**Ceiling-hung two-axis pick robot**

**Who and why**
- For builders of packing cells who move cases and trays between conveyors.
- They need a two-axis parallel robot that carries a level tool plate in one upright plane, leaving the floor free. They add their own motors, gripper and control.

**Work**
- Payload 40 kg, gripper included; travel 900 mm; at least 250 mm of lift over the whole travel.
- Accelerations up to 2 g with full payload, upward or sideways.
- Tool face at most 850 mm below the ceiling frame at the top of the lift.
- Repeatable to 0.5 mm. Plate level within 0.5°, powered or not.

**Room and mass, without motors**
- 1,600 mm along the travel, 700 mm deep, 90 kg.

**Safety and upkeep**
- An overrun at full speed and full payload must be caught mechanically.
- Dry, dusty hall; open goods below. Joints need no greasing and cannot come apart.
- No motor or sensor cable may flex.

**Must fit**
- Ceiling frame: two groups of four M16 bolts, each 90 x 180 mm, centres 450 mm apart along the travel; one 12 mm dowel per group, 400 mm apart.
- Two servo motors: 3,000 rpm, 18 Nm peak, 24 mm shaft, 110 mm pilot, four M8 on a 130 mm circle.
- Gripper: four M8 on 118 x 116 mm, two 6 mm dowels 100 mm apart.

**Business**
- 40 a year; parts and labour under €15,000, without motors.
- Built by a small machine shop with an assembly bench. No money for moulds or casting patterns; simple bench jigs only.

**Design reasoning**

**Reach and torque**

I begin with the work window. I take 300 mm of lift over 900 mm of travel, a little more than asked. Two motors stand still on a head under the ceiling. Each swings an upper arm, and a lower arm runs from each elbow to the tool plate. A motor riding on a carriage would add moving mass and a flexing cable.

With shoulders 500 mm apart and wrists 195 mm apart, the arms must reach the window's bottom corners without hanging the tool too low at the top. With an upper arm of 420 mm, a lower one of 900 mm would hang the tool face 855 mm below the ceiling when the upper arms are level, which is over the limit. I choose 420 and 800 mm. The far wrist in a bottom corner then lies 1,078 mm from its shoulder, within the arms' 1,220, and in the window a shoulder swings from 29° up to 84.4° down. With level arms the machine spans 2 x (670 + 35) = 1,410 mm; an upper arm of 520 mm would need 1,610 and break the limit.

At worst nearly all of the payload hangs on one arm: 400 N x 0.42 m is 168 Nm at most, and with the arm's own weight I estimate 180 Nm to hold. Upward at 2 g the load becomes 1,200 N, or 504 Nm, and I estimate 560 Nm with the arm's own inertia. The motor gives 18 Nm, of which up to 3 goes into speeding up its rotor and the gearbox's input shaft. A single stage of 10 to 1 would leave 150 Nm, far too little. Two planetary stages, 8 x 5, leave 15 x 40 = 600 Nm, or about 570 after some 5% of friction, and 3,000 rpm becomes 450°/s. I buy this gearbox: 375 Nm rated, 600 peak, 3 arcmin of backlash. The shop should not cut gears for 80 units a year.

**Two tubes to an arm**

The plate must not roll about the travel axis, so the lower arm is a pair of rods, 358 mm apart. On a single upper tube they would hang from a crossbar with 179 mm free on each side. I use two upper tubes, 266 mm apart, and each rod then sits just outside its elbow. Another 60 mm of width on each side would take the depth from 600 to 720 mm, over the limit.

A moulded carbon arm needs a mould, which 40 machines cannot pay for. I buy roll-wrapped carbon tube, cut to length, and bond it onto machined 7075 ends. An upper tube of 60 x 54 weighs about 250 g, against 430 in aluminium. The tubes end 0.5 mm short of their shoulders, so a bench jig sets the pivot distances and the saw cut does not.

The gearbox drives the front arm root directly. A steel shaft, 32 mm thick, takes half the torque to the rear root, which also runs in a 6306 bearing in the rear plate. Eleven M6 x 90 screws clamp each joint. At 13.5 kN each, with friction of 0.16 on a 31.5 mm radius, they hold about 750 Nm. All four roots are the same part, alike on both faces.

A brace of 3 mm 7075 sheet, two crosses end to end, keeps each pair of lower rods square.

**Keeping the plate level**

A motor at the wrist would need a moving cable, and without power it could not follow sinking arms. I use parallelograms instead: a fixed pin on the head, a short rod along the upper arm, a bell crank on the elbow axis, and a long rod down to the plate. The fixed pin is placed so that the first parallelogram is square at 26° down, near the middle of the swing. At 29° up the short rod still has a lever of 115 mm.

One such linkage would hold the plate by one corner and twist it. I fit two, to diagonally opposite corners, and size them as if the one on the raised, loaded arm took the whole moment: 1,200 N x 97.5 mm / 115 mm = 1,020 N in a short rod. This rod runs 83 mm outside the shoulder of the crank pin's 20 mm journal, which therefore sees 85 Nm and 108 MPa. The pin is 42CrMo4.

Spring-held ball sockets would be light and cheap, but they can jump apart above the goods. Every rod eye gets a pair of sealed ball bearings, pressed to a shoulder and kept by a snap ring. At the elbows they measure 20 x 32 x 7 mm: a pair of 20 x 27 x 4 would be rated at 1.46 kN static, below the 1.6 that an overrun can bring. Pins and screws are threadlocked. The small spacers in the 10 mm eyes are shut in by the bearings, so none can drop out when a pin is drawn.

**Catching an overrun**

From the window's corners I estimate 270 J into an upper stop and 330 J into a lower one. I set the stops at 30° up and 86° down, just outside the work, with one for each root or tube so that the arm is not wrung. Upward, a horn on each root meets an elastomer damper of 140 J. Downward there is more energy and more swing to spare, so each tube meets a hydraulic absorber of 200 J, at the place where the root's spigot fills the tube.

These stops cannot bound a lift with both arms together, since each arm alone has to rise 29° in its work. About 99 mm above the level pose the long rods meet rubber collars on the hubs. The collars bear a slow push, not a full-speed one.

**The head**

Two 18 mm plates of 6061 stand 380 mm apart, joined by two cross walls and two ceiling pads. A plate weighs 5 to 6 kg. In steel the two would add some 20 kg and take my 75 kg estimate past 90. Screws and dowels also avoid machining a large weldment. Where one piece sits on two dowels of another, one goes into a short slot, so their spacing need not be exact.

**Building and servicing it**

The arms are bonded in their jigs and fitted to the gearboxes on the front plate, and the long screws go in from between the shaft's flanges. Walls, stops, rear plate and pads close the head. Rods and bell cranks slide onto the elbow pins from outside, and one M10 screw holds each stack. The lugs are then set on the tool plate's dowels one at a time. The braces go on last but for the long rods, so that the play in their holes takes up the rods' spacing. A 12 mm pin through the rear plate finds the level arm for setting the encoder. Motor cables stay on the frame, and four M10 threads take lifting eyes.

**Check against the brief**

- Payload and holding: met; about 180 Nm against 375 rated.
- Travel and lift: met, 900 and 300 mm against 900 and 250.
- Tool face at the top of the lift: met, 755 mm below the frame against 850.
- 2 g with 40 kg: to be tested for single moves, 560 against about 570 Nm from the motor, which must also move the elbow stops and thicker rods asked for below. With these the torque has to be worked out again, and may take a higher ratio or, if the buyer agrees, a stronger motor. Missed in steady picking: there I hold the gearbox to 460 Nm, which is just under 1.5 g. Full 2 g takes a gearbox with a peak of at least 560 x 600 / 460 = 730 Nm, at more mass and cost. In an overrun the front short rod clears the present gearbox's case by only 7 mm, so with a thicker case the short rods must sit farther from the shoulders.
- 2 g sideways with a deep load: to be tested. At the ends of the travel, a payload whose centre lies more than about 120 mm below the tool face asks more than the 117 Nm for which I sized one linkage, and then both must share it. Their shares have to be worked out, and pins and bearings enlarged if one takes too much.
- Repeatability: to be tested. Backlash of 3 arcmin is 0.37 mm at the elbow, and up to 0.67 mm at the tool in the bottom corners if the teeth of both gearboxes change sides, over the 0.5 allowed. Unless a sum shows that the load keeps them on one side, it takes gearboxes with less backlash.
- Level within 0.5°: to be tested under load. The linkage needs no power.
- Room: met as drawn, 1,410 x 600 mm against 1,600 x 700. Larger gearboxes, bearings and rods may add 100 mm to the depth at most.
- Mass: 75 kg estimated as drawn, to be weighed. The larger gearboxes, stops and rods must fit in the 15 kg that are left.
- Overrun of one arm: missed for want of margin; 270 J against 280 and 330 against 400. The upper margin is thin, and so is that of the wrist bearings: I estimate 1.4 kN in a lower rod, and 1.6 kN in an overrun that starts from well outside the window, against a static rating of 1.68. The elbow bearings take the same load, and are rated at 4.6 kN. The gearbox sees up to 585 of its 600 Nm. The upper dampers and the wrist bearings must each be at least a size larger. How gussets, rod ends and lugs make room for them, and whether the short rods have room for the dampers' stroke, has to be worked out.
- Overrun of both arms upward: missed. The controller must keep the tool at or below its level-arm height, or a long rod can break. It takes a damped stop at each elbow, between upper and lower arm, that halts the arms before the long rods reach their collars. Its energy, the load on gearboxes and elbow bearings and the bending in the lower rods have to be worked out, and these bearings and rods must be made strong enough: the blow would break the 18 mm rods at their spigots.
- Joints: met; sealed, with pins and screws locked.
- Open goods: not shown. Gearboxes and absorbers hold oil above them, behind seals; a drip tray or a lubricant that suits the goods has to be settled with the buyer.
- Motor and sensor cables: met, none moves. A gripper's hose or cable must still follow the plate. Ten hook-and-loop straps in the box tie it to the right arm's rear tube and rod, where the elbow has no bell crank, clear of the absorber and with a loop at each joint.
- Ceiling, motor and gripper faces: met. Each pad has four M16 on 90 x 180 mm, with centres 450 mm and 12 mm dowel holes 400 mm apart; each adapter a 110 mm pilot and four M8 on 130 mm, round a 24 mm coupling; the tool plate four M8 on 118 x 116 mm and 6 mm dowel holes 100 mm apart.
- Cost: not costed; parts and labour must be priced against the €15,000 before release. Cut tube, the bought gearbox, repeated pieces and the absence of moulds serve it.

Until motors with brakes are fitted, the arms sink onto their absorbers. Two 12 mm pins in the box, the same that set the encoders, lock the arms level while a motor is off. The 180 Nm of a loaded arm press on its pin with 2.7 kN, 67 mm from the shoulder. Over the 23 mm between rear plate and root that is 62 Nm at most, and 364 MPa in 42CrMo4; a 5 mm pin would see 5,000. An O-ring keeps each pin in its hole. It wears a red flag, for it must be out before its motor is powered: 600 Nm would bend it.

The larger gearboxes, upper dampers and wrist bearings, the elbow stops and the thicker rods are not drawn yet: the model that follows is without them, and I won't release it before all are made.

design.py (build123d, millimetres) builds the pieces and their assembly, and ends with product, the parts list, where each made piece names the folder of its shop programs. Its other words: bodies: what moves as one, the first standing still; joins: how the copies of a body hold; joints: a tree, each at 0 in the pose drawn; stops: copies that meet at the end of a range; loops: pins that close a linkage; couples: gears, screws, belts and cables; order: each copy with the way it comes from, and how far; show: about six seconds of the product at work; stands: false if it is held, hung or bolted down; mounted: what a wall, door or bench holds; part_of: the larger machine; carries: the load of its use; yearly: how many are made in a year; spec: the ratings, loads, sizes and flows of such a product; tools: tool points with their payload. Part 1 of 3:

FILE: design.py
"""Two-axis parallel pick robot, 40 kg over 900 mm, as it is sold: with gearboxes and motor adapters, without motors."""

import math

from build123d import *


# Heights count from the shoulder axes, and depths (_W) from the middle plane toward the gearboxes.
# The left arm and its levelling linkage are the right ones, turned half a turn about the upright axis.

# Linkage
SHOULDER_X = 250
UPPER_ARM = 420
LOWER_ARM = 800
WRIST_X = 97.5
ELBOW_X = SHOULDER_X + UPPER_ARM
SLOPE = math.degrees(math.acos((ELBOW_X - WRIST_X) / LOWER_ARM))
DROP = LOWER_ARM * math.sin(math.radians(SLOPE))
SHORT_PIN = (-88, -180)  # the short levelling rod's pins, from shoulder and elbow
LONG_PIN = (-172, 47)  # the long levelling rod's pins, from elbow and wrist
SWING_UP, SWING_DOWN = 30, 86
REACH, PAYLOAD = 450, 40
CARRY, LIFT, STROKE = 35, 300, 370  # the envelope's top under the tool's place with level arms, and its depth at the edges and in the middle
TUBE_W = 133
ROD_W = 179

# Holes and edges
PITCH = {5: 0.8, 6: 1, 8: 1.25, 10: 1.5, 16: 2}
TAP_DRILL = {5: 4.2, 6: 5, 8: 6.8, 10: 8.5, 16: 14}
CLEARANCE = {5: 5.5, 6: 6.6, 8: 9}
COUNTERBORE = {5: 10, 6: 11, 8: 14}
SINK = 8.5  # counterbore depth for an M8 cap screw
LEAD = 0.4  # lead-in of threads and dowel holes
EDGE = 1
SMALL_EDGE = 0.5
ROUND_EDGE = 2
COVE = 5.5
DOWEL, DOWEL_L = 6, 16
DOWEL_DEPTH = DOWEL_L / 2 + 0.5
DOWEL_SLOT = 1  # of a pair of dowels, the first stands in a slot that is H7 wide and so much longer
HEAD_SCREW_L, HEAD_THREAD = 25, 18  # M8

# Fits, on the diameter
DOWEL_PRESS = 0.02  # the hole that keeps a dowel
SEAT_PRESS = 0.02  # N7, round a bearing's outer ring
JOURNAL_PRESS, FLOAT_PLAY = 0.01, 0.03  # k5 and G7, for the floating bearing
STUD_PRESS, STANDOFF_PRESS, AXLE_PRESS = 0.04, 0.06, 0.05
PIN_PLAY, PILOT_PLAY = 0.015, 0.05  # ground pins and turned pilots
GLUE = 0.2

# Head
HEAD_W = 208
PLATE_T = 18
INNER_W = HEAD_W - PLATE_T
HEAD_R = 88
RIM = 112
PAD_T = 20
PAD_X0, PAD_X1 = 140, 290
NECK_R = 10
WALL_X = 155
WALL_T = 18
WALL_BOTTOM = 6
WALL_NOTCH = (143, 63)
WALL_SCREWS = (21, 52)
WALL_DOWEL = sum(WALL_SCREWS) / 2
WALL_HOLE = (0, 46)
WALL_TOP_SCREWS = [(k - 2) * 60 for k in range(5)]
WALL_TOP_DOWELS = (-90, 90)
PAD_END_SCREWS = [160 + k * 55 for k in range(3)]
CEILING_HOLES = [(x, y) for x in (180, 270) for y in (-90, 90)]
CEILING_DOWEL, CEILING_DOWEL_D = (200, 0), 12
EYE_BOLT_X, EYE_BOLT_THREAD = 81, 20  # for DIN 580 M10, whose shank is 17 long
RIM_HOLES, RIM_THREAD = (-122, -41, 41, 122), 8
SLING_HOLE, SLING_D = (76, 78), 11
GAUGE_HOLE, GAUGE_D = (240, 82), 6
PLUG_HOLE = (276, 82)
DRAIN_HOLE = (113, 46)
STUD_AT, STUD_D, STUD_H, STUD_SHANK, STUD_L = (140, -9), 24, 4, 10, 12
STUD_RECESS = (12, 1.5)
ZERO_HOLE, ZERO_D, ZERO_DEPTH = (66, -12), 12, 20  # from the shoulder: a pin through the rear plate finds the level arm's root, to set the encoder, and locks it while the motor is off
LABEL_AT, LABEL = (-73, 27), (60, 45, 0.5)

# Stops. At full speed, 40 kg, the linkage and the motor's rotor bring 270 J to an upper stop and 330 J to a lower one. Both stops are double, and are struck square.
# Upward, a horn on each root squeezes a damper that is screwed to a gusset. Two take the 270 J in 12.2 degrees, with 9.5 kN each; their stroke is 13.5 degrees, and the short rod has room for 14.4.
HORN_ANGLE, HORN_R, HORN_TIP_R, HORN_HEEL = 85, 99, 3, 21.5  # its face is radial, and its cove ends short of the buffer
DAMPER_LEVER, DAMPER_D, DAMPER_L, DAMPER_STROKE = 83, 47, 41, 20
DAMPER_BASE, DAMPER_TOP, DAMPER_MOUTH, DAMPER_FLOOR, DAMPER_HOLLOW = 36, 32, 18, 4, 31
DAMPER_SCREW_L = 16  # M8
GUSSET_W, GUSSET_T = 130, 60
GUSSET_WALL_SCREW, GUSSET_PAD_SCREW = 40, 225
GUSSET_FOOT, GUSSET_TIP, GUSSET_LEG = 26, -16, 13
GUSSET_DEEP_SINK, DEEP_SCREW_L = 13, 20
BUFFER = (34, 20, 8)  # a pad on each root, too near the axis to take a hit
BUFFER_R, BUFFER_SUNK = 6, 4
BUFFER_X = 39
# Downward, each upper tube meets a hydraulic shock absorber, where the root's spigot fills it. Two take the 330 J in 18 degrees, with 4.6 kN each.
# From the envelope's corners a lower rod then carries 1.4 kN at most (the static rating is 4.6 at its elbow and 1.68 at its wrist), and the gearbox 585 N m.
ABSORBER_LEVER, ABSORBER_LEAN = 115, 9.5  # the tube stands square to the plunger at half stroke
ABSORBER_D, ABSORBER_PITCH, ABSORBER_L, ABSORBER_STROKE = 25, 1.5, 135, 40
PLUNGER_D, PLUNGER_CAP, PLUNGER_DOME = 16, (22, 10), 16
LOCK_NUT = (32, 8)
HOLDER_AT, HOLDER_L, HOLDER_R = 110, 60, 18  # its middle, behind the plunger's tip
HOLDER_FOOT, HOLDER_T, HOLDER_RISE = (12, 42), 13, 32  # the foot's edges and its row of holes, above the absorber's axis
HOLDER_SCREWS, HOLDER_DOWELS, HOLDER_THREAD = (-10, 10), (-23, 23), 14
# A rubber collar is stretched over the hub that stands in each long rod's lane.
GUARD_D, GUARD_BORE, GUARD_T, GUARD_AT = 90, 78, 15, 0.5

# Gearbox: planetary. Its output flange is ISO 9409-1-63-11-M6, with a 40 H7 recess and a 6 H7 pin hole
GEAR_PILOT, GEAR_FLANGE, GEAR_FLANGE_T, GEAR_CIRCLE, GEAR_SCREWS = 110, 145, 7, 135, 16
GEAR_COLLAR_D, GEAR_COLLAR_END = 125, 12
GEAR_NOSE = PLATE_T  # flush with the plate, clear of the long rod's lane
GEAR_SPIGOT = (110, 16)  # of the flange in the ring gear
RING_GEAR_D, RING_GEAR_END = 120, 30
RING_GEAR_SPIGOT = (108, 62)
INPUT_CASE_D, INPUT_CASE_END = 116, 87
OUTPUT_D, OUTPUT_FLOOR = 80, 11
SUN_1, PLANET_1, PLANETS_1 = 12, 36, 3  # teeth of module 1
SUN_2, PLANET_2, PLANETS_2 = 24, 36, 4  # teeth of module 1
RING_1, RING_2 = SUN_1 + 2 * PLANET_1, SUN_2 + 2 * PLANET_2
RATIO_1, RATIO_2 = 1 + RING_1 / SUN_1, 1 + RING_2 / SUN_2
STAGE_1, STAGE_2 = (49.5, 11), (21.5, 17)  # where the planets begin, and their width
PLANET_PIN, PLANET_BORE, MESH = 14, 18, 0.1
OUTPUT_BEARING, OUTPUT_BEARINGS_AT = (80, 100, 10), (-6, 6)  # 71816
PRELOAD_NUT = (90, 4.5)
INPUT_BEARING, INPUT_BEARING_AT = (40, 68, 15), 67  # 6008
OUTPUT_SEAL, INPUT_SEAL, INPUT_SEAL_AT = (80, 100, 7), (40, 62, 7), 82.5
LIP_PRELOAD = 1
INPUT_CLIP = (71, 61, 2.5)  # a circlip for the 68 bore, without its lugs
O_RING, O_RING_AT, O_RING_GROOVE = (104, 2.5), 50, (2, 3.4)
CLAMP_HUB_D, CLAMP_HUB_END, MOTOR_SHAFT = 54, 120, 24
CLAMP_SCREW_Y, CLAMP_SCREW_Z = -19, 105
CLAMP_SCREW_SEAT, MOTOR_SHAFT_ROOM, CASE_THREAD = 6, 52, 12
OIL_PLUG_Z, OIL_PLUG_ANGLES, OIL_PLUG = 78, (-13, 77), [(11, 1.5), (5, 5)]

# Motor adapter: servo flange with a 110 pilot and M8 on a 130 circle
ADAPTER, ADAPTER_T, ADAPTER_CORNER = 116, 38, 7
MOTOR_PILOT, MOTOR_PILOT_DEPTH, MOTOR_CIRCLE, MOTOR_THREAD = 110, 4, 130, 16
ADAPTER_BORE = 58
ADAPTER_SEAT, ADAPTER_SEAT_DEPTH = 80, 3
ADAPTER_CIRCLE, ADAPTER_TURN, ADAPTER_SINK = 98, 30, 22
ACCESS_D, ACCESS_SEAT, ACCESS_SEAT_DEPTH, ACCESS_THREAD = 16, 22, 3, 17  # DIN 908 M16 x 1.5
ACCESS_DEPTH, ACCESS_PITCH = 50, 1.5
ACCESS_Z = CLAMP_SCREW_Z - INPUT_CASE_END

# Shoulder
ROOT_T, ROOT_R, ROOT_L = 68, 44, 88
ROOT_CONE = 32
ROOT_HOLE, ROOT_HOLE_DEPTH = (ZERO_HOLE[0], -ZERO_HOLE[1]), 8
ROOT_BORE_END = 96
HUB_D, HUB_T, HUB_CIRCLE, HUB_PLACES = 78, 12, 63, 12
HUB_PILOT, HUB_PILOT_L = 40, 6
HUB_SCREW, HUB_SCREW_L, HUB_THREAD = 6, 90, 12
HUB_DOWEL, HUB_DOWEL_L = 6, 12
HUB_DOWEL_DEPTH = HUB_DOWEL_L / 2 + 0.5
CENTRING_BORE, CENTRING_L = 34, ROOT_T - 0.5
SHAFT_D, SHAFT_NECK_D, SHAFT_NECK_L, SHAFT_BLEND, SHAFT_ROOT = 32, 46, 14, 12, 2.5
SHAFT_W, OUTPUT_W = TUBE_W - ROOT_T / 2, TUBE_W + ROOT_T / 2
REAR_BEARING = (30, 72, 19)  # 6306-2RS: its static rating of 16 kN is above the 10 kN of a damper
REAR_BALL, RACE_PLAY = 12, 0.04
STUB_T, STUB_SHOULDER, STUB_END = 16, 38, 47
STUB_SEAT = INNER_W - OUTPUT_W
STUB_GROOVE, STUB_GROOVE_W = 28.6, 1.6  # DIN 471 30 x 1.5
HOUSING_D, HOUSING_FLANGE, HOUSING_T, HOUSING_CIRCLE, HOUSING_SCREWS = 84, 120, 12, 102, 6
HOUSING_L, HOUSING_SEAT, HOUSING_ROOM = 19, 22, (50, 27)

# Carbon tubes, bonded on spigots
TUBE_D, TUBE_BORE = 60, 54
ROD_D, ROD_BORE = 18, 14
ROOT_SPIGOT_L, ELBOW_SPIGOT_L, SPIGOT_BORE = 90, 60, 46
ROD_SPIGOT_L = 35
BOND_GAP, CUT_TOLERANCE = 0.5, 0.3  # a tube ends short of each shoulder, so that the bonding jig sets the pivots' distance
ELBOW_R, ELBOW_FACE, ELBOW_BLEND = 35, 32, 20
ELBOW_BORE_ENDS = (-20, -8)
VENT_AT, VENT_D, VENT_DEPTH = (-28, 6), 4, 16
JIG_HOLE_X, JIG_HOLE_FLOOR = 24, 20
UPPER_TUBE_L = UPPER_ARM - ROOT_L - ELBOW_R - 2 * BOND_GAP
CROSS_TUBE_L = 2 * (TUBE_W - ELBOW_R - BOND_GAP)

# Pivots. With 40 kg at 2 g, a short rod pulls 1,020 N: that is 98 N m and 72 MPa in the crank's pin at the elbow, and half the static rating of the crank's bearings.
EYE_BEARING, ELBOW_BEARING = (10, 19, 5), (20, 32, 7)  # 6800 and 6804, both 2RS
BOSS_BEARING, CRANK_BEARING = (20, 32, 7), (17, 30, 7)  # 6804 and 6903, both 2RS
PIN_D, AXLE_D = EYE_BEARING[0], ELBOW_BEARING[0]
PAIR, ELBOW_PAIR = EYE_BEARING[2], ELBOW_BEARING[2]
EYE_T = 14
LIP = {EYE_BEARING: 16.5, BOSS_BEARING: 30.1}  # the bore of a bearing seat's shoulder; elbow and boss have the same bearing
KEEPER = (14.5, 0.8)  # an eye's rim, which keeps its spacer in
SNAP_RING, GROOVE_W = (1.75, 1), 1.1  # SB 19 and SB 32
GROOVE = {EYE_BEARING: 19.6, BOSS_BEARING: 33}
PIN_HEAD_D, PIN_HEAD, PIN_KEY = 17, 7.5, 6
PIN_THREAD, PIN_THREAD_L, END_THREAD, END_THREAD_L = 8, 13.5, 10, 17
RELIEF = {PIN_THREAD: (6.2, 2), END_THREAD: (7.7, 2.65)}
PIN_PILOT = 12  # so deep a link pin's seat stands in its bored hole, which takes the bending
PILOT_ROOM, PIN_HOLE_THREAD = 1, 28
SPACER_D, SPACER_PLAY, SPACER_EDGE = {PIN_D: 12.8, AXLE_D: 22.2}, 0.1, 0.1
SPACER_L, LINK_SPACER_L = 2.5, 5
SPACER_NECK, SPACER_FLANGE, SPACER_FLANGE_AT = 14, 16, (0.3, 0.9)
FORK, OVERHANG = PAIR + SPACER_L, PAIR + LINK_SPACER_L
AXLE_HEAD, AXLE_SHANK, AXLE_THREAD = (30, 4), 24, 20
AXLE_W = TUBE_W + ELBOW_BORE_ENDS[1]
END_FLANGE_T = 2
# An end screw's flange bears on the inner ring, and not on the pin. A bearing may be 0.12 narrow (ISO 492), and spacer, sleeve and pin 0.05 off each:
ELBOW_END_GAP, CRANK_END_GAP = 0.6, 1  # at the worst 0.3 of each is left, behind two and four bearings

# Lower arm
BLOCK, BLOCK_L = 24, 108
ELBOW_EYE_R, ELBOW_EYE_TAPER = 19, 60
WRIST_NECK, WRIST_TAPER = (20, 9), (25, 33)
WRIST_HOLLOW, WRIST_HOLLOW_R = (49, 18), 14  # room for the long rod's eye, with one arm on each stop
BRACE_T, BRACE_BAR, BRACE_R, BRACE_TIP_R, BRACE_FLARE = 3, 17, 90, 60, 40
BRACE_SCREWS = (74, 98)
BRACE_SCREW_L = 25  # M6, one length for rod ends and clamps
BRACE_END = 64
CLAMP_L, CLAMP_EAR, CLAMP_SLIT = 36, 26, 1.5
CLAMP_SCREWS, CLAMP_SCREW_AT = (-12, 12), -17
LOWER_ROD_L = LOWER_ARM - 2 * (BLOCK_L + BOND_GAP)

# Levelling linkage
BRACKET_T, BRACKET_FOOT = 28, 9
LEVER_W = HEAD_W + BRACKET_FOOT + BRACKET_T
BRACKET_PIN = (SHOULDER_X + SHORT_PIN[0], SHORT_PIN[1])
BRACKET_OUTLINE = [(-45, -65, 19), (-41, -76, 21), (*BRACKET_PIN, 16), (226, -87, 11), (SHOULDER_X, 0, -75), (164, -37, 12)]
BRACKET_WINDOWS = [
    [(-16, -62, 12), (-10, -80, 18), (26, -92, 28), (108, -48, 11)],
    [(66, -127, 11), (146, -147, 19), (157, -88, 10), (138, -72, 10)],
    [(183, -134, 7), (200, -106, 7), (184, -103, 7)],
]
BRACKET_SCREWS = [(-50, -57), (-47, -78), (160, -44), (208, -79)]
BRACKET_DOWELS = [(-37, -68), (178, -66)]
BRACKET_FEET, BRACKET_TOE, BRACKET_HEEL = (-32, 148), -50, -100
BRACKET_SINK, BRACKET_THREAD = 24, 14
CRANK_T, CRANK_R = 28, 19
CRANK_OUTLINE = [(0, 0, CRANK_R), (*LONG_PIN, 16), (*SHORT_PIN, 14)]
CRANK_WINDOWS = [
    [(-144, 41, 5.5), (-73, 4, 16), (-40, 7, 6), (-39, 14, 6)],
    [(-160, 22, 7), (-97, -146, 8), (-92, -26, 12)],
    [(-63, -28, 7), (-76, -148, 5.5), (-17, -21, 6), (-24, -17, 6)],
]
CRANK_MOUTH = 22
CRANK_BOSS, BOSS_RIM = 24, 2.5  # the boss reaches toward the lower rod, and sets the bearings 40 apart
CRANK_SEAT, BOSS_SEAT = CRANK_T - END_FLANGE_T, BOSS_RIM - CRANK_BOSS
CRANK_W = LEVER_W - CRANK_T
CRANK_SPACER_L = CRANK_W + BOSS_SEAT - ROD_W - ELBOW_PAIR
SLEEVE_L = CRANK_SEAT - CRANK_BEARING[2] - BOSS_SEAT - BOSS_BEARING[2]
SLEEVE_BELLY, SLEEVE_ENDS, SLEEVE_NOSE, SLEEVE_STEP = 29.6, (23, 21), 1.5, 3
STANDOFF_D, STANDOFF_SHANK, STANDOFF_L = 25, 19, CRANK_W - ROD_W - OVERHANG
SHORT_ROD_W = LEVER_W + OVERHANG
BALL_R, NECK_D, NECK_BLEND = 13, 13, 8
NECK_END, COLLAR_START, EYE_L = 24, 32, 38
SHORT_ROD_L, LONG_ROD_L = (length - 2 * (EYE_L + BOND_GAP) for length in (UPPER_ARM, LOWER_ARM))

# Tool plate
TOOL_T, TOOL_POCKET = 15, 11
LUG_R, LUG_BASE, LUG_HEEL = 11, 14, 33
LUG_HALF, LUG_SLOT = 14, 13.5
TOOL_X, TOOL_Y = WRIST_X + LUG_R, ROD_W + LUG_HALF
TOOL_WAIST = (102, 86, 30)
TOOL_HIP, TOOL_CORNER = 162, 3
TOOL_BORE, TOOL_BOSS = 32, 22
TOOL_MIDDLE_POCKET = [(60, -36, 6), (60, 36, 6), (42, 45, 6), (16, 43, 8), (8, 29, 5), (0, 0, -TOOL_BOSS), (8, -29, 5), (16, -43, 8), (42, -45, 6)]
TOOL_END_POCKETS = [
    [(9, 64, 6), (37, 64, 6), (7.5, 110, 4.5)],
    [(52, 72, 4), (62, 74, 4), (TOOL_WAIST[0], TOOL_WAIST[1], -36), (91, 149, 5), (9, 148, 6), (9, 138, 6)],
]
TOOL_THREADS = [(59, 58), (58, 175)]
TOOL_DOWEL, TOOL_VENT = (0, 50), (0, 125)
LUG_SCREWS, TALL_LUG_SCREWS = [(18.5, -7), (18.5, 7)], [(55.5, 0), (75.5, 0)]  # inward from the wrist, and outward from the rod
LUG_DOWELS, LUG_DOWEL, LUG_DOWEL_L = [(26.5, -9), (26.5, 9)], 4, 8
LUG_SINK, LUG_THREAD = 6.5, 8.8
TALL_PIN = (-2 * WRIST_X - LONG_PIN[0], LONG_PIN[1])
TALL_TOE, TALL_STEP = 87, 32
TALL_WINDOW = [(-35, 20, 6), (-40, 16, 6), (-44, 2, 6), (-36, 2, 6)]
FLUSH_D, FLUSH_KEY = 14, 5
FLUSH_SCREW, FLUSH_SCREW_L, FLUSH_SINK = 6, 16, 13.44  # ISO 10642
FLUSH_HEAD, FLUSH_PLAY, FLUSH_THREAD = 2, 0.2, 13.5
CAP_D, CAP_SOCKET, CAP_NOSE = 16, 5, 1.5
CAP_L, FLUSH_SEAT_L = LUG_HALF - PAIR, LUG_HALF - FLUSH_HEAD + PAIR + CAP_SOCKET - 0.5
HEIGHT = DROP + LUG_BASE + TOOL_T  # of the shoulder axes over the tool's face

UP = (Align.CENTER, Align.CENTER, Align.MIN)
DOWN = (Align.CENTER, Align.CENTER, Align.MAX)


def polar(radius, angle):
    return radius * math.cos(math.radians(angle)), radius * math.sin(math.radians(angle))


def slanted(angle, corners):
    """Corners (x, y, ...), turned about the origin."""
    return [(*tuple(Vector(x, y).rotate(Axis.Z, angle))[:2], *rest) for x, y, *rest in corners]


def bolt_circle(diameter, count, start=0, x=0):
    return [(x + u, v) for u, v in (polar(diameter / 2, start + 360 * k / count) for k in range(count))]


def both(*points):
    """The points, and their mirror images across the middle."""
    return [(side * x, y) for side in (1, -1) for x, y in points]


def fourfold(*points):
    return list(dict.fromkeys((a * x, b * y) for x, y in points for a in (1, -1) for b in (1, -1)))


def on_face(origin, normal, points):
    """Places on a face; the points lie along the two other axes, in the order x, y, z."""
    across = [axis for axis in (Vector(1, 0, 0), Vector(0, 1, 0), Vector(0, 0, 1)) if not axis.dot(Vector(normal))]
    return [Plane(Vector(normal).normalized() * origin + across[0] * u + across[1] * v, z_dir=normal).location for u, v in points]


def top(z, points):
    return on_face(z, (0, 0, 1), points)


def bottom(z, points):
    return on_face(-z, (0, 0, -1), points)


def belt(wheels):
    """The outline that a taut belt takes, anticlockwise, round wheels (x, y, r). A negative r is a hollow, and 0 a corner."""
    runs = []
    for (x0, y0, r0), (x1, y1, r1) in zip(wheels, wheels[1:] + wheels[:1]):
        way = Vector(x1 - x0, y1 - y0)
        out = way.normalized().rotate(Axis.Z, -math.degrees(math.acos((r0 - r1) / way.length)))
        runs.append((Vector(x0, y0) + out * r0, Vector(x1, y1) + out * r1))
    with BuildSketch() as shape:
        with BuildLine():
            for (start, end), (following, _) in zip(runs, runs[1:] + runs[:1]):
                Line(start, end)
                if (following - end).length > 1e-6:
                    TangentArc(end, following, tangent=end - start)
        make_face()
    return shape.sketch


def rounded(corners):
    """A polygon through corners (x, y) or (x, y, radius)."""
    with BuildSketch() as shape:
        Polygon(*[corner[:2] for corner in corners], align=None)
        for x, y, radius in (corner for corner in corners if len(corner) == 3):
            fillet(shape.vertices().sort_by_distance((x, y, 0))[0], radius)
    return shape.sketch


def turned(corners):
    """A solid of revolution about z, from its half section (r, z)."""
    with BuildPart() as body:
        revolve(Plane.XZ * rounded(corners), Axis.Z)
    return body.part


def drilled(places, d, depth=None):
    with Locations(*places):
        Hole(d / 2, depth)


def seat(places, d, depth, lead=LEAD):
    """A hole with a lead-in."""
    with Locations(*places):
        Hole(d / 2, depth)
        Cone(d / 2, d / 2 + lead, lead, align=DOWN, mode=Mode.SUBTRACT)


def tapped(places, d, depth, blind=True):
    seat(places, d, depth)
    if blind:
        drilled(places, TAP_DRILL[d], depth + 2 * PITCH[d])


def dowelled(places, d, depth, press=0):
    seat(places, d - press, depth)
    drilled(places, d - 0.2, depth + 1)


def dowel_slot(places, d):
    """At the first of two places on a face, pointing at the second."""
    first, second = (Plane(place) for place in places)
    with BuildSketch(Plane(first.origin, second.origin - first.origin, first.z_dir)) as shape:
        SlotCenterToCenter(DOWEL_SLOT, d)
    return shape.sketch


def slot_and_hole(places, d, depth):
    """For two dowels: the round hole places the piece, and the slot only keeps it from turning."""
    extrude(dowel_slot(places, d), -depth, mode=Mode.SUBTRACT)
    extrude(dowel_slot(places, d + 2 * LEAD), -LEAD, taper=45, mode=Mode.SUBTRACT)
    dowelled(places[1:], d, depth)


def counterbored(places, d, sink, through):
    with Locations(*places):
        CounterBoreHole(CLEARANCE[d] / 2, COUNTERBORE[d] / 2, sink, through)


def pin_hole(places, depth, blind=False):
    seat(places, PIN_D, PIN_PILOT + PILOT_ROOM)
    tapped(places, PIN_THREAD, depth, blind)


def bearing_seat(bearing, low, shoulder, groove, high, keeper=None):
    """A bore from z = high down to a shoulder, with a snap ring's groove."""
    r, ring, lip = (bearing[1] - SEAT_PRESS) / 2, GROOVE[bearing] / 2, LIP[bearing] / 2
    rim = [(keeper[0] / 2, low), (keeper[0] / 2, low + keeper[1]), (lip, low + keeper[1])] if keeper else [(lip, low)]
    return turned([(0, low), *rim, (lip, shoulder), (r, shoulder), (r, groove), (ring, groove), (ring, groove + GROOVE_W),
                   (r, groove + GROOVE_W), (r, high - 0.3), (r + 0.3, high), (0, high)])


def eye_seat():
    return bearing_seat(EYE_BEARING, -EYE_T / 2, -PAIR, PAIR, EYE_T / 2, KEEPER)


def rim_edges(part):
    """The outline's edges on both broad faces of a plate."""
    faces = part.faces().filter_by(Plane.XY).sort_by(Axis.Z)
    return faces[0].outer_wire().edges() + faces[-1].outer_wire().edges()


def hex_socket(z, key, depth):
    with BuildSketch(Plane.XY.offset(z)) as socket:
        RegularPolygon(key / 2, 6, major_radius=False)
    extrude(socket.sketch, -depth, mode=Mode.SUBTRACT)


# Head

WALL_SCREW_PLACES = both(*[(WALL_X, z) for z in WALL_SCREWS])
WALL_DOWEL_PLACES = both((WALL_X, WALL_DOWEL))
PAD_END_PLACES = both(*[(x, PLATE_T / 2) for x in PAD_END_SCREWS])
EAR_SCREW_PLACES = both(*[(x, RIM + PAD_T / 2) for x in PAD_END_SCREWS])
EYE_BOLT_PLACES = both((EYE_BOLT_X, PLATE_T / 2))
RIM_PLACES = [(x, PLATE_T / 2) for x in RIM_HOLES]
SHOULDERS = both((SHOULDER_X, 0))
ZERO_PLACES = both((SHOULDER_X + ZERO_HOLE[0], ZERO_HOLE[1]))
FLANGE_PLACES = [place for x, _ in SHOULDERS for place in bolt_circle(GEAR_CIRCLE, GEAR_SCREWS, x=x)]
HOUSING_PLACES = [place for x, _ in SHOULDERS for place in bolt_circle(HOUSING_CIRCLE, HOUSING_SCREWS, x=x)]

# From the shoulder: the plunger's tip, with z toward the tube and x toward the plate behind
ABSORBER_PLACE = Rot(0, 0, -SWING_DOWN) * Pos(ABSORBER_LEVER, -TUBE_D / 2 - PLUNGER_DOME) * Rot(0, 0, 90 - ABSORBER_LEAN) * Rot(0, 90, 0) * Pos(0, 0, PLUNGER_DOME)
HOLDER_PLACE, HOLDER_H = ABSORBER_PLACE * Pos(0, 0, -HOLDER_AT), INNER_W - TUBE_W
HOLDER_SCREW_PLACES, HOLDER_DOWEL_PLACES = ([(HOLDER_RISE, z) for z in row] for row in (HOLDER_SCREWS, HOLDER_DOWELS))


def under_holders(places):
    """Where the holders' holes lie on a plate."""
    return both(*[tuple((Pos(SHOULDER_X, 0) * HOLDER_PLACE * Pos(0, y, z)).position)[:2] for y, z in places])


def side_plate_outline(ears):
    with BuildSketch() as shape:
        SlotCenterToCenter(2 * SHOULDER_X, 2 * HEAD_R)
        Rectangle(2 * PAD_X1, RIM + ears, align=(Align.CENTER, Align.MIN))
        if ears:
            with Locations((0, RIM)):
                Rectangle(2 * PAD_X0, ears, align=(Align.CENTER, Align.MIN), mode=Mode.SUBTRACT)
            fillet([v for v in shape.vertices() if abs(v.Y - RIM) < 0.01], 6)
        fillet([v for v in shape.vertices() if abs(abs(v.X) - PAD_X1) < 0.01 and v.Y < HEAD_R], NECK_R)
    return shape.sketch


def side_plate(ears=0):
    """What front and rear plate share. The outer face is at z = PLATE_T."""
    with BuildPart() as plate:
        extrude(side_plate_outline(ears), PLATE_T)
        chamfer(rim_edges(plate), EDGE)
        counterbored(top(PLATE_T, WALL_SCREW_PLACES), 8, SINK, PLATE_T)
        dowelled(bottom(0, WALL_DOWEL_PLACES), DOWEL, DOWEL_DEPTH, DOWEL_PRESS)
        dowelled(bottom(0, under_holders(HOLDER_DOWEL_PLACES)), DOWEL, DOWEL_DEPTH, DOWEL_PRESS)
        tapped(bottom(0, under_holders(HOLDER_SCREW_PLACES)), 8, HOLDER_THREAD)
        dowelled(top(PLATE_T, BRACKET_DOWELS), DOWEL, DOWEL_DEPTH, DOWEL_PRESS)
        tapped(top(PLATE_T, BRACKET_SCREWS), 8, BRACKET_THREAD)
        tapped(top(PLATE_T, both(PLUG_HOLE)), 5, PLATE_T, blind=False)
        drilled(top(PLATE_T, both(GAUGE_HOLE)), GAUGE_D)
        tapped(on_face(RIM, (0, 1, 0), EYE_BOLT_PLACES), 10, EYE_BOLT_THREAD)
        tapped(on_face(RIM, (0, 1, 0), RIM_PLACES), 5, RIM_THREAD)
    return plate.part


def make_front_plate():
    with BuildPart() as plate:
        add(side_plate())
        seat(top(PLATE_T, SHOULDERS), GEAR_PILOT, PLATE_T, EDGE)
        tapped(top(PLATE_T, FLANGE_PLACES), 5, PLATE_T, blind=False)
        drilled(top(PLATE_T, both(SLING_HOLE)), SLING_D)
        tapped(on_face(RIM, (0, 1, 0), PAD_END_PLACES), 8, HEAD_THREAD)
    return plate.part


def make_rear_plate():
    with BuildPart() as plate:
        add(side_plate(PAD_T))
        seat(top(PLATE_T, SHOULDERS), HOUSING_D, PLATE_T, EDGE)
        tapped(top(PLATE_T, HOUSING_PLACES), 6, PLATE_T, blind=False)
        counterbored(top(PLATE_T, EAR_SCREW_PLACES), 8, SINK, PLATE_T)
        seat(top(PLATE_T, ZERO_PLACES), ZERO_D, PLATE_T)
        drilled(top(PLATE_T, [DRAIN_HOLE]), GAUGE_D)
        seat(bottom(0, [STUD_AT]), STUD_SHANK, PLATE_T)
    return plate.part


WALL_END_PLACES = [(z, WALL_T / 2) for z in WALL_SCREWS]
WALL_GUSSET_PLACES = both((GUSSET_W, GUSSET_WALL_SCREW))


def cross_wall_outline():
    x, y = WALL_NOTCH
    return rounded([(-INNER_W, WALL_BOTTOM), (INNER_W, WALL_BOTTOM), (INNER_W, y), (x, y, NECK_R), (x, RIM), (-x, RIM), (-x, y, NECK_R), (-INNER_W, y)])


def make_cross_wall():
    """The face toward the head's middle is at z = WALL_T."""
    with BuildPart() as wall:
        extrude(cross_wall_outline(), WALL_T)
        counterbored(top(WALL_T, WALL_GUSSET_PLACES), 8, SINK, WALL_T)
        drilled(top(WALL_T, [WALL_HOLE]), CLEARANCE[8])
        tapped(on_face(RIM, (0, 1, 0), [(x, WALL_T / 2) for x in WALL_TOP_SCREWS]), 8, HEAD_THREAD)
        dowelled(on_face(RIM, (0, 1, 0), [(x, WALL_T / 2) for x in WALL_TOP_DOWELS]), DOWEL, DOWEL_DEPTH, DOWEL_PRESS)
        for end in (1, -1):
            tapped(on_face(INNER_W, (end, 0, 0), WALL_END_PLACES), 8, HEAD_THREAD)
            seat(on_face(INNER_W, (end, 0, 0), [(WALL_DOWEL, WALL_T / 2)]), DOWEL, DOWEL_DEPTH + 1)
    return wall.part


PAD_SCREW_PLACES = [(WALL_X, y) for y in WALL_TOP_SCREWS] + [(x, PLATE_T / 2 - HEAD_W) for x in PAD_END_SCREWS] + [(GUSSET_PAD_SCREW, GUSSET_W)]
PAD_DEEP_PLACE = (GUSSET_PAD_SCREW, -GUSSET_W)
PAD_DOWEL_PLACES = [(WALL_X, y) for y in WALL_TOP_DOWELS]


def pad_outline():
    return rounded([(PAD_X0, -HEAD_W), (PAD_X1, -HEAD_W), (PAD_X1, INNER_W), (PAD_X0, INNER_W)])


def make_right_pad():
    with BuildPart() as pad:
        extrude(pad_outline(), PAD_T)
        chamfer(pad.edges().group_by(Axis.Z)[-1], EDGE)
        counterbored(top(PAD_T, PAD_SCREW_PLACES), 8, SINK, PAD_T)
        counterbored(top(PAD_T, [PAD_DEEP_PLACE]), 8, GUSSET_DEEP_SINK, PAD_T)
        tapped(top(PAD_T, CEILING_HOLES), 16, PAD_T, blind=False)
        seat(top(PAD_T, [CEILING_DOWEL]), CEILING_DOWEL_D, PAD_T)
        slot_and_hole(bottom(0, PAD_DOWEL_PLACES), DOWEL, DOWEL_DEPTH)
        tapped(on_face(INNER_W, (0, 1, 0), [(x, PAD_T / 2) for x in PAD_END_SCREWS]), 8, HEAD_THREAD)
    return pad.part


def make_left_pad():
    with BuildPart() as pad:
        add(make_right_pad())
        mirror(about=Plane.YZ, mode=Mode.REPLACE)
    return pad.part


GUSSET_BACK = WALL_X + WALL_T / 2 - SHOULDER_X
GUSSET_PAD_X = GUSSET_PAD_SCREW - SHOULDER_X
GUSSET_WALL_THREAD, DAMPER_THREAD = 22, 18  # both go through
HORN_UP = HORN_ANGLE + SWING_UP
DAMPER_PLACE = Rot(0, 0, HORN_UP) * Pos(DAMPER_LEVER, DAMPER_L) * Rot(90, 0, 0)


def gusset_outline():
    """About the shoulder axis. The damper has a flat seat, and room above it to bulge into."""
    toe, cove = slanted(HORN_UP, [(DAMPER_LEVER - DAMPER_BASE / 2, DAMPER_L, 0), (DAMPER_LEVER + DAMPER_BASE / 2, DAMPER_L - COVE, -COVE)])
    under = RIM - GUSSET_LEG
    return belt([(GUSSET_BACK, RIM, 0), (GUSSET_BACK, GUSSET_FOOT, 0), (toe[0], GUSSET_FOOT, 0), toe, cove, (cove[0], under - COVE, -COVE), (GUSSET_TIP, under, 0), (GUSSET_TIP, RIM, 0)])


def make_gusset():
    with BuildPart() as gusset:
        extrude(gusset_outline(), GUSSET_T)
        tapped(on_face(-GUSSET_BACK, (-1, 0, 0), [(GUSSET_WALL_SCREW, GUSSET_T / 2)]), 8, GUSSET_WALL_THREAD, blind=False)
        tapped(on_face(RIM, (0, 1, 0), [(GUSSET_PAD_X, GUSSET_T / 2)]), 8, GUSSET_LEG, blind=False)
        tapped([Pos(0, 0, GUSSET_T / 2) * DAMPER_PLACE], 8, DAMPER_THREAD, blind=False)
    return gusset.part


def holder_outline():
    (low, high), flange = HOLDER_FOOT, HOLDER_H - HOLDER_T
    return belt([(0, 0, HOLDER_R), (HOLDER_H, low, 0), (HOLDER_H, high, 0), (flange + ROUND_EDGE, high - ROUND_EDGE, ROUND_EDGE), (flange - COVE, HOLDER_R + COVE, -COVE)])


def make_absorber_holder():
    """The absorber runs along z, and the foot lies on a plate toward +x. It goes on either way round, so that one piece serves all four places."""
    with BuildPart() as holder:
        extrude(holder_outline(), HOLDER_L / 2, both=True)
        seat(top(HOLDER_L / 2, [(0, 0)]) + bottom(-HOLDER_L / 2, [(0, 0)]), ABSORBER_D, HOLDER_L / 2)
        drilled(on_face(HOLDER_H, (1, 0, 0), HOLDER_SCREW_PLACES), CLEARANCE[8], HOLDER_T)
        slot_and_hole(on_face(HOLDER_H, (1, 0, 0), HOLDER_DOWEL_PLACES), DOWEL, DOWEL_DEPTH)
    return holder.part


def label_outline():
    with BuildSketch() as shape:
        RectangleRounded(*LABEL[:2], 1)
    return shape.sketch


def make_rating_plate():
    with BuildPart() as label:
        extrude(label_outline(), LABEL[2])
    return label.part


def make_datum_stud():
    r, shank = STUD_D / 2, (STUD_SHANK + STUD_PRESS) / 2
    with BuildPart() as stud:
        add(turned([(0, -STUD_L), (shank - SMALL_EDGE, -STUD_L), (shank, 1 - STUD_L), (shank, 0), (r, 0), (r, STUD_H - EDGE), (r - EDGE, STUD_H), (0, STUD_H)]))
        drilled(top(STUD_H, [(0, 0)]), *STUD_RECESS)
    return stud.part


MOTOR_PLACES = bolt_circle(MOTOR_CIRCLE, 4, 45)
ADAPTER_PLACES = bolt_circle(ADAPTER_CIRCLE, 4, ADAPTER_TURN)


def adapter_outline():
    with BuildSketch() as shape:
        Rectangle(ADAPTER, ADAPTER)
        chamfer(shape.vertices(), ADAPTER_CORNER)
    return shape.sketch


def make_motor_adapter():
    access = on_face(ADAPTER / 2, (1, 0, 0), [(CLAMP_SCREW_Y, ACCESS_Z)])
    with BuildPart() as adapter:
        extrude(adapter_outline(), ADAPTER_T)
        chamfer(rim_edges(adapter), SMALL_EDGE)
        seat(top(ADAPTER_T, [(0, 0)]), MOTOR_PILOT, MOTOR_PILOT_DEPTH, SMALL_EDGE)
        seat(bottom(0, [(0, 0)]), ADAPTER_SEAT, ADAPTER_SEAT_DEPTH, SMALL_EDGE)
        drilled(top(ADAPTER_T, [(0, 0)]), ADAPTER_BORE)
        tapped(top(ADAPTER_T, MOTOR_PLACES), 8, MOTOR_THREAD)
        counterbored(top(ADAPTER_T, ADAPTER_PLACES), 5, ADAPTER_SINK, ADAPTER_T)
        drilled(access, ACCESS_SEAT, ACCESS_SEAT_DEPTH)
        drilled(access, ACCESS_D, ACCESS_THREAD)
        drilled(access, ACCESS_D - ACCESS_PITCH, ACCESS_DEPTH)
    return adapter.part


def make_bearing_housing():
    """A closed cup, in which the rear bearing floats. Its flange stands on z = 0."""
    r, flange, bore, room = (HOUSING_D - PILOT_PLAY) / 2, HOUSING_FLANGE / 2, (REAR_BEARING[1] + FLOAT_PLAY) / 2, HOUSING_ROOM[0] / 2
    with BuildPart() as housing:
        add(turned([(0, HOUSING_ROOM[1] - HOUSING_L), (room, HOUSING_ROOM[1] - HOUSING_L), (room, HOUSING_SEAT - HOUSING_L), (bore, HOUSING_SEAT - HOUSING_L),
                    (bore, EDGE - HOUSING_L), (bore + EDGE, -HOUSING_L), (r - EDGE, -HOUSING_L), (r, EDGE - HOUSING_L), (r, 0), (flange - SMALL_EDGE, 0),
                    (flange, SMALL_EDGE), (flange, HOUSING_T - EDGE), (flange - EDGE, HOUSING_T), (0, HOUSING_T)]))
        drilled(top(HOUSING_T, bolt_circle(HOUSING_CIRCLE, HOUSING_SCREWS)), CLEARANCE[6])
    return housing.part


def make_levelling_bracket():
    """It stands on two feet, at z = 0."""
    height = BRACKET_FOOT + BRACKET_T
    with BuildPart() as bracket:
        extrude(belt(BRACKET_OUTLINE), height)
        for window in BRACKET_WINDOWS:
            extrude(belt(window), height, mode=Mode.SUBTRACT)
        fillet(bracket.faces().sort_by(Axis.Z)[-1].edges(), ROUND_EDGE)
        extrude(bracket_relief(), BRACKET_FOOT, mode=Mode.SUBTRACT)
        counterbored(top(height, BRACKET_SCREWS), 8, BRACKET_SINK, height)
        slot_and_hole(bottom(0, BRACKET_DOWELS), DOWEL, DOWEL_DEPTH)
        pin_hole(top(height, [BRACKET_PIN]), BRACKET_T)
    return bracket.part


def bracket_relief():
    left, right = BRACKET_FEET
    return rounded([(-SHOULDER_X, 0), (-SHOULDER_X, BRACKET_TOE), (left, BRACKET_TOE), (left, -SHOULDER_X), (SHOULDER_X, -SHOULDER_X), (SHOULDER_X, BRACKET_HEEL),
                    (right, BRACKET_HEEL), (right, 0)])


# Upper arm

HUB_HOLES = bolt_circle(HUB_CIRCLE, HUB_PLACES, 180)
HUB_DOWEL_PLACE, HUB_SCREW_PLACES = HUB_HOLES[:1], HUB_HOLES[1:]
SPIGOT_D = TUBE_BORE - GLUE
ROOT_END = ROOT_L + ROOT_SPIGOT_L
ROOT_SWING = math.ceil(math.hypot(ROOT_T, 2 * ROOT_R))  # across the corners, where the cone runs out
ROOT_CONE_L = (ROOT_SWING - TUBE_D) / 2 / math.tan(math.radians(ROOT_CONE))


def root_outline():
    horn = slanted(HORN_ANGLE, [(HORN_R - HORN_TIP_R, -HORN_TIP_R, HORN_TIP_R), (ROOT_R + COVE, COVE, -COVE)])
    return belt([(0, 0, ROOT_R), (ROOT_END, -ROOT_R, 0), (ROOT_END, ROOT_R, 0), (HORN_HEEL, ROOT_R + COVE, -COVE), *horn])


def spigot_corners(r, start, end):
    return [(r, start), (r, end - EDGE), (r - EDGE, end)]


def buffer_outline():
    with BuildSketch() as shape:
        RectangleRounded(*BUFFER[:2], BUFFER_R)
    return shape.sketch


BUFFER_PLACE = Pos(BUFFER_X, ROOT_R - BUFFER_SUNK) * Rot(-90, 0, 0)


def make_arm_root():
    """The arm runs along x. Both faces are alike, so that one piece serves front and rear."""
    cone_start = ROOT_L - ROOT_CONE_L
    nose = turned([(0, -RIM), (RIM, -RIM), (RIM, cone_start), (ROOT_SWING / 2, cone_start), (TUBE_D / 2, ROOT_L), *spigot_corners(SPIGOT_D / 2, ROOT_L, ROOT_END),
                   (SPIGOT_BORE / 2, ROOT_END), (SPIGOT_BORE / 2, ROOT_BORE_END), (0, ROOT_BORE_END)])
    with BuildPart() as root:
        extrude(root_outline(), ROOT_T / 2, both=True)
        add(nose, rotation=(0, 90, 0), mode=Mode.INTERSECT)
        drilled(top(ROOT_T / 2, HUB_SCREW_PLACES), CLEARANCE[HUB_SCREW])
        for side, face in ((1, top), (-1, bottom)):
            seat(face(side * ROOT_T / 2, [(0, 0)]), HUB_PILOT, ROOT_T / 2, SMALL_EDGE)
            dowelled(face(side * ROOT_T / 2, HUB_DOWEL_PLACE), HUB_DOWEL, HUB_DOWEL_DEPTH, DOWEL_PRESS)
            dowelled(face(side * ROOT_T / 2, [ZERO_HOLE]), ZERO_D, ZERO_DEPTH)
            tapped(face(side * ROOT_T / 2, [ROOT_HOLE]), 5, ROOT_HOLE_DEPTH)
        extrude(BUFFER_PLACE * buffer_outline(), BUFFER_SUNK, mode=Mode.SUBTRACT)
    return root.part


def make_buffer():
    with BuildPart() as buffer:
        extrude(buffer_outline(), BUFFER[2])
    return buffer.part


def guard_outline():
    with BuildSketch() as shape:
        Circle(GUARD_D / 2)
        Circle(GUARD_BORE / 2, mode=Mode.SUBTRACT)
    return shape.sketch


def make_rod_guard():
    with BuildPart() as guard:
        extrude(guard_outline(), GUARD_T)
    return guard.part


def pilot_corners(z, way):
    """The spigot that centres a flange in an arm root, from the flange's face outward."""
    r, end = (HUB_PILOT - PILOT_PLAY) / 2, z + way * HUB_PILOT_L
    return [(r, z), (r, end - way * EDGE), (r - EDGE, end), (0, end)]


def make_centring_sleeve():
    """It reaches from the front root's bore into the gearbox's recess; the torque shaft's pilot keeps it there."""
    with BuildPart() as sleeve:
        add(make_tube(HUB_PILOT - PILOT_PLAY, CENTRING_BORE, CENTRING_L))
        chamfer(rim_edges(sleeve), SMALL_EDGE)
    return sleeve.part


def make_torque_shaft():
    r, inner = HUB_D / 2, SHAFT_W - HUB_T
    half = [(SHAFT_D / 2, inner - SHAFT_NECK_L, SHAFT_BLEND), (SHAFT_NECK_D / 2, inner, SHAFT_ROOT), (r - SMALL_EDGE, inner), (r, inner + SMALL_EDGE),
            (r, SHAFT_W - SMALL_EDGE), (r - SMALL_EDGE, SHAFT_W), *pilot_corners(SHAFT_W, 1)]
    with BuildPart() as shaft:
        add(turned([(corner[0], -corner[1], *corner[2:]) for corner in reversed(half)] + half))
        for side, face in ((1, top), (-1, bottom)):
            drilled(face(side * SHAFT_W, HUB_SCREW_PLACES), CLEARANCE[HUB_SCREW], HUB_T)
            seat(face(side * SHAFT_W, HUB_DOWEL_PLACE), HUB_DOWEL, HUB_T)
    return shaft.part


STUB_GROOVE_AT = STUB_SEAT + REAR_BEARING[2]


def make_stub_axle():
    """The face on the arm root is at z = 0."""
    r, journal = OUTPUT_D / 2, (REAR_BEARING[0] + JOURNAL_PRESS) / 2
    with BuildPart() as stub:
        add(turned([*reversed(pilot_corners(0, -1)), (r - SMALL_EDGE, 0), (r, SMALL_EDGE), (r, STUB_T - SMALL_EDGE), (r - SMALL_EDGE, STUB_T), (STUB_SHOULDER / 2, STUB_T),
                    (STUB_SHOULDER / 2, STUB_SEAT), (journal, STUB_SEAT), (journal, STUB_GROOVE_AT), (STUB_GROOVE / 2, STUB_GROOVE_AT),
                    (STUB_GROOVE / 2, STUB_GROOVE_AT + STUB_GROOVE_W), *spigot_corners(journal, STUB_GROOVE_AT + STUB_GROOVE_W, STUB_END), (0, STUB_END)]))
        tapped(bottom(0, HUB_SCREW_PLACES), HUB_SCREW, STUB_T, blind=False)
        seat(bottom(0, HUB_DOWEL_PLACE), HUB_DOWEL, STUB_T)
    return stub.part


ELBOW_END = ELBOW_R + ELBOW_SPIGOT_L
ELBOW_WAYS = ((-1, 0, 0), (0, 0, -1))
ELBOW_WALL = ELBOW_FACE - ELBOW_BORE_ENDS[1]


def elbow_outline():
    """Round on the outer side, square toward the upper tube."""
    return belt([(0, 0, ELBOW_R), (-ELBOW_R, ELBOW_R, 0), (-ELBOW_R, -ELBOW_R, 0)])

def make_elbow():
    """The upper tube comes from -x and the cross tube from -z; the pin is pressed in through that spigot, and stands along +z."""
    spigot = turned([(0, ELBOW_R), *spigot_corners(SPIGOT_D / 2, ELBOW_R, ELBOW_END), (0, ELBOW_END)])
    with BuildPart() as elbow:
        extrude(Pos(0, 0, -ELBOW_R) * elbow_outline(), ELBOW_R + ELBOW_FACE)
        fillet(elbow.faces().sort_by(Axis.Z)[-1].edges().sort_by(Axis.X)[1:], ELBOW_BLEND)
        for way in ELBOW_WAYS:
            with Locations(*on_face(0, way, [(0, 0)])):
                add(spigot)
        for way, end in zip(ELBOW_WAYS, ELBOW_BORE_ENDS):
            drilled(on_face(ELBOW_END, way, [(0, 0)]), SPIGOT_BORE, ELBOW_END + end)
        drilled(top(ELBOW_FACE, [(0, 0)]), AXLE_SHANK, ELBOW_WALL)
        seat(bottom(ELBOW_BORE_ENDS[1], [(0, 0)]), AXLE_SHANK, ELBOW_WALL, SMALL_EDGE)
        drilled(top(ELBOW_FACE, [(JIG_HOLE_X, 0)]), VENT_D, ELBOW_FACE - JIG_HOLE_FLOOR)
        for side in (1, -1):
            drilled(on_face(ELBOW_R, (0, side, 0), [VENT_AT]), VENT_D, VENT_DEPTH)
    return elbow.part


def make_tube(outside, inside, length):
    with BuildPart() as tube:
        with BuildSketch():
            Circle(outside / 2)
            Circle(inside / 2, mode=Mode.SUBTRACT)
        extrude(amount=length)
    return tube.part


# Lower arm and levelling rods: each end has its pivot along z and its spigot along x

ROD_SPIGOT_D = ROD_BORE - GLUE


def rod_end(outline):
    half = BLOCK / 2
    with BuildPart() as end:
        extrude(outline, half, both=True)
        add(turned([(0, BLOCK_L), *spigot_corners(ROD_SPIGOT_D / 2, BLOCK_L, BLOCK_L + ROD_SPIGOT_L), (0, BLOCK_L + ROD_SPIGOT_L)]), rotation=(0, 90, 0))
        tapped(on_face(half, (0, 1, 0), [(x, 0) for x in BRACE_SCREWS]), 6, BLOCK, blind=False)
    return end.part


def elbow_end_outline():
    half = BLOCK / 2
    return belt([(0, 0, ELBOW_EYE_R), (ELBOW_EYE_TAPER, -half, 0), (BLOCK_L, -half, 0), (BLOCK_L, half, 0), (ELBOW_EYE_TAPER, half, 0)])


def make_elbow_end():
    with BuildPart() as end:
        add(rod_end(elbow_end_outline()))
        add(bearing_seat(ELBOW_BEARING, -BLOCK / 2, -ELBOW_PAIR, ELBOW_PAIR, BLOCK / 2), mode=Mode.SUBTRACT)
    return end.part


def wrist_end_outline():
    half, (x, y) = BLOCK / 2, WRIST_NECK
    return belt([(0, 0, half), (x, -y - half, -half), (WRIST_TAPER[1], -half, 0), (BLOCK_L, -half, 0), (BLOCK_L, half, 0), (BRACE_END, half, 0), (*WRIST_HOLLOW, -WRIST_HOLLOW_R)])


def wrist_end_plan():
    """Seen from the brace: the eye is narrowed to go into its fork."""
    side = [(-BLOCK, EYE_T / 2), (WRIST_TAPER[0], EYE_T / 2, 6), (WRIST_TAPER[1], BLOCK / 2), (LOWER_ARM / 4, BLOCK / 2)]
    return rounded([(x, -y, *r) for x, y, *r in side] + side[::-1])


def make_wrist_end():
    with BuildPart() as end:
        add(rod_end(wrist_end_outline()))
        extrude(Plane.XZ * wrist_end_plan(), BLOCK, both=True, mode=Mode.INTERSECT)
        add(eye_seat(), mode=Mode.SUBTRACT)
    return end.part


def link_eye_section():
    """The half section (along the rod, radius) of an eye as it is turned."""
    neck, collar, end = NECK_D / 2, ROD_D / 2, EYE_L + ROD_SPIGOT_L
    with BuildSketch() as shape:
        Circle(BALL_R)
        Polygon((0, 0), (end, 0), *[(x, r) for r, x in reversed(spigot_corners(ROD_SPIGOT_D / 2, EYE_L, end))], (EYE_L, collar), (COLLAR_START, collar), (NECK_END, neck), (0, neck), align=None)
        Rectangle(2 * end, BALL_R, align=(Align.CENTER, Align.MAX), mode=Mode.SUBTRACT)
        fillet(shape.vertices().sort_by_distance((BALL_R, neck, 0))[0], NECK_BLEND)
    return shape.sketch


def make_link_eye():
    with BuildPart() as eye:
        revolve(link_eye_section(), Axis.X)
        with Locations(*top(EYE_T / 2, [(0, 0)]), *bottom(-EYE_T / 2, [(0, 0)])):
            Box(2 * NECK_END, 2 * NECK_END, BALL_R, align=UP, mode=Mode.SUBTRACT)
        add(eye_seat(), mode=Mode.SUBTRACT)
    return eye.part


def clamp_outline():
    return belt([(-CLAMP_EAR + 3, -BLOCK / 2 + 3, 3), (BLOCK / 2 - 3, -BLOCK / 2 + 3, 3), (BLOCK / 2 - 1, BLOCK / 2 - 1, 1), (-CLAMP_EAR + 1, BLOCK / 2 - 1, 1)])


def make_brace_clamp():
    """The rod runs along z; the slit and the screws lie toward -x, and the brace on +y."""
    places = [(CLAMP_SCREW_AT, z) for z in CLAMP_SCREWS]
    with BuildPart() as clamp:
        extrude(clamp_outline(), CLAMP_L / 2, both=True)
        seat(top(CLAMP_L / 2, [(0, 0)]), ROD_D, CLAMP_L)
        Box(CLAMP_EAR, CLAMP_SLIT, CLAMP_L, align=(Align.MAX, Align.CENTER, Align.CENTER), mode=Mode.SUBTRACT)
        drilled(on_face(BLOCK / 2, (0, 1, 0), places), CLEARANCE[6], BLOCK / 2)
        drilled(on_face(BLOCK / 2, (0, 1, 0), places), 6, BLOCK)
    return clamp.part


BRACE_END_PLACES = fourfold(*[(LOWER_ARM / 2 - x, ROD_W) for x in BRACE_SCREWS])
BRACE_CLAMP_PLACES = fourfold((CLAMP_SCREWS[1], ROD_W + CLAMP_SCREW_AT))


def brace_outline():
    """Two crosses, end to end; x runs along the rods."""
    span, edge, tip = LOWER_ARM / 2 - sum(BRACE_SCREWS) / 2, ROD_W + BLOCK / 2, LOWER_ARM / 2 - BRACE_END
    rise = 2 * ROD_W / span
    dx, dy = (BRACE_BAR / 2 * math.hypot(1, k) for k in (1 / rise, rise))
    clamp, block = CLAMP_L / 2, LOWER_ARM / 2 - BLOCK_L
    quarter = [(span / 2 + dx, 0, BRACE_R), (span + dx - BRACE_FLARE / rise, ROD_W - BRACE_FLARE, BRACE_R), (tip, ROD_W - BLOCK / 2, 4), (tip, edge, 3), (block, edge, 2),
               (block - 1, ROD_W + dy - (span - block + 1) * rise, BRACE_TIP_R), (span / 2, dy, BRACE_R), (clamp + 2, ROD_W + dy - (clamp + 2) * rise, BRACE_TIP_R), (clamp, edge, 2)]
    half = quarter + [(-x, y, r) for x, y, r in reversed(quarter)]
    with BuildSketch() as shape:
        add(rounded(half + [(x, -y, r) for x, y, r in reversed(half[1:-1])]))
        add(rounded([(span / 2 - dx, 0, BRACE_R), (0, ROD_W - dy, BRACE_R), (dx - span / 2, 0, BRACE_R), (0, dy - ROD_W, BRACE_R)]), mode=Mode.SUBTRACT)
    return shape.sketch


def make_brace():
    with BuildPart() as brace:
        extrude(brace_outline(), BRACE_T)
        drilled(top(BRACE_T, BRACE_END_PLACES + BRACE_CLAMP_PLACES), CLEARANCE[6])
    return brace.part


def make_bell_crank():
    """About the elbow axis. The outer face is at z = CRANK_T, and both bearings go in through the boss."""
    with BuildPart() as crank:
        extrude(belt(CRANK_OUTLINE), CRANK_T)
        for window in CRANK_WINDOWS:
            extrude(belt(window), CRANK_T, mode=Mode.SUBTRACT)
        fillet(crank.faces().sort_by(Axis.Z)[-1].edges(), ROUND_EDGE)
        Cylinder(CRANK_R, CRANK_BOSS, align=DOWN)
        chamfer(crank.faces().sort_by(Axis.Z)[0].edges(), SMALL_EDGE)
        drilled(top(CRANK_T, [(0, 0)]), CRANK_MOUTH)
        drilled(bottom(0, [(0, 0)]), CRANK_BEARING[1] - SEAT_PRESS, CRANK_SEAT)
        add(bearing_seat(BOSS_BEARING, CRANK_BEARING[2] - CRANK_SEAT, -BOSS_SEAT - BOSS_BEARING[2], -BOSS_SEAT, CRANK_BOSS), rotation=(180, 0, 0), mode=Mode.SUBTRACT)
        seat(bottom(0, [LONG_PIN]), STANDOFF_SHANK, CRANK_T)
        pin_hole(top(CRANK_T, [SHORT_PIN]), CRANK_T)
    return crank.part


def make_standoff():
    """Its shank is pressed into the bell crank, from z = 0 down."""
    r, shank = STANDOFF_D / 2, (STANDOFF_SHANK + STANDOFF_PRESS) / 2
    with BuildPart() as standoff:
        add(turned([(0, -CRANK_T), (shank - SMALL_EDGE, -CRANK_T), (shank, 1 - CRANK_T), (shank, 0), (r, 0), (r, STANDOFF_L - 3), (r - 3, STANDOFF_L), (0, STANDOFF_L)]))
        pin_hole(top(STANDOFF_L, [(0, 0)]), PIN_HOLE_THREAD, blind=True)
    return standoff.part


# The elbows' pins: the head bears at z = 0, inside the elbow. Journals are (diameter, end).

AXLE_SHOULDER = ROD_W - ELBOW_PAIR - AXLE_W
CRANK_PIN_END = CRANK_W + CRANK_SEAT - AXLE_W
ELBOW_JOURNALS = [(AXLE_D, AXLE_SHOULDER + 2 * ELBOW_PAIR - ELBOW_END_GAP)]
CRANK_JOURNALS = [(AXLE_D, CRANK_PIN_END - CRANK_BEARING[2] - SLEEVE_STEP - 1), (CRANK_BEARING[0], CRANK_PIN_END - CRANK_END_GAP)]


def axle(journals):
    """The shank is pressed into the elbow; the taper leads it in, and its end is the shoulder for the rod's bearings."""
    rim, low, shank, end = AXLE_HEAD[0] / 2, -AXLE_HEAD[1], (AXLE_SHANK + AXLE_PRESS) / 2, journals[-1][1]
    corners = [(0, low), (rim - SMALL_EDGE, low), (rim, low + SMALL_EDGE), (rim, 0), (shank, 0), (shank, ELBOW_WALL), (SPACER_D[AXLE_D] / 2, AXLE_SHOULDER)]
    for size, to in journals:
        r = (size - PIN_PLAY) / 2
        corners += [(r, corners[-1][1]), (r, to - SMALL_EDGE), (r - SMALL_EDGE, to)]
    with BuildPart() as pin:
        add(turned([*corners, (0, end)]))
        tapped(top(end, [(0, 0)]), END_THREAD, AXLE_THREAD)
    return pin.part


def make_elbow_pin():
    return axle(ELBOW_JOURNALS)


def make_crank_pin():
    return axle(CRANK_JOURNALS)
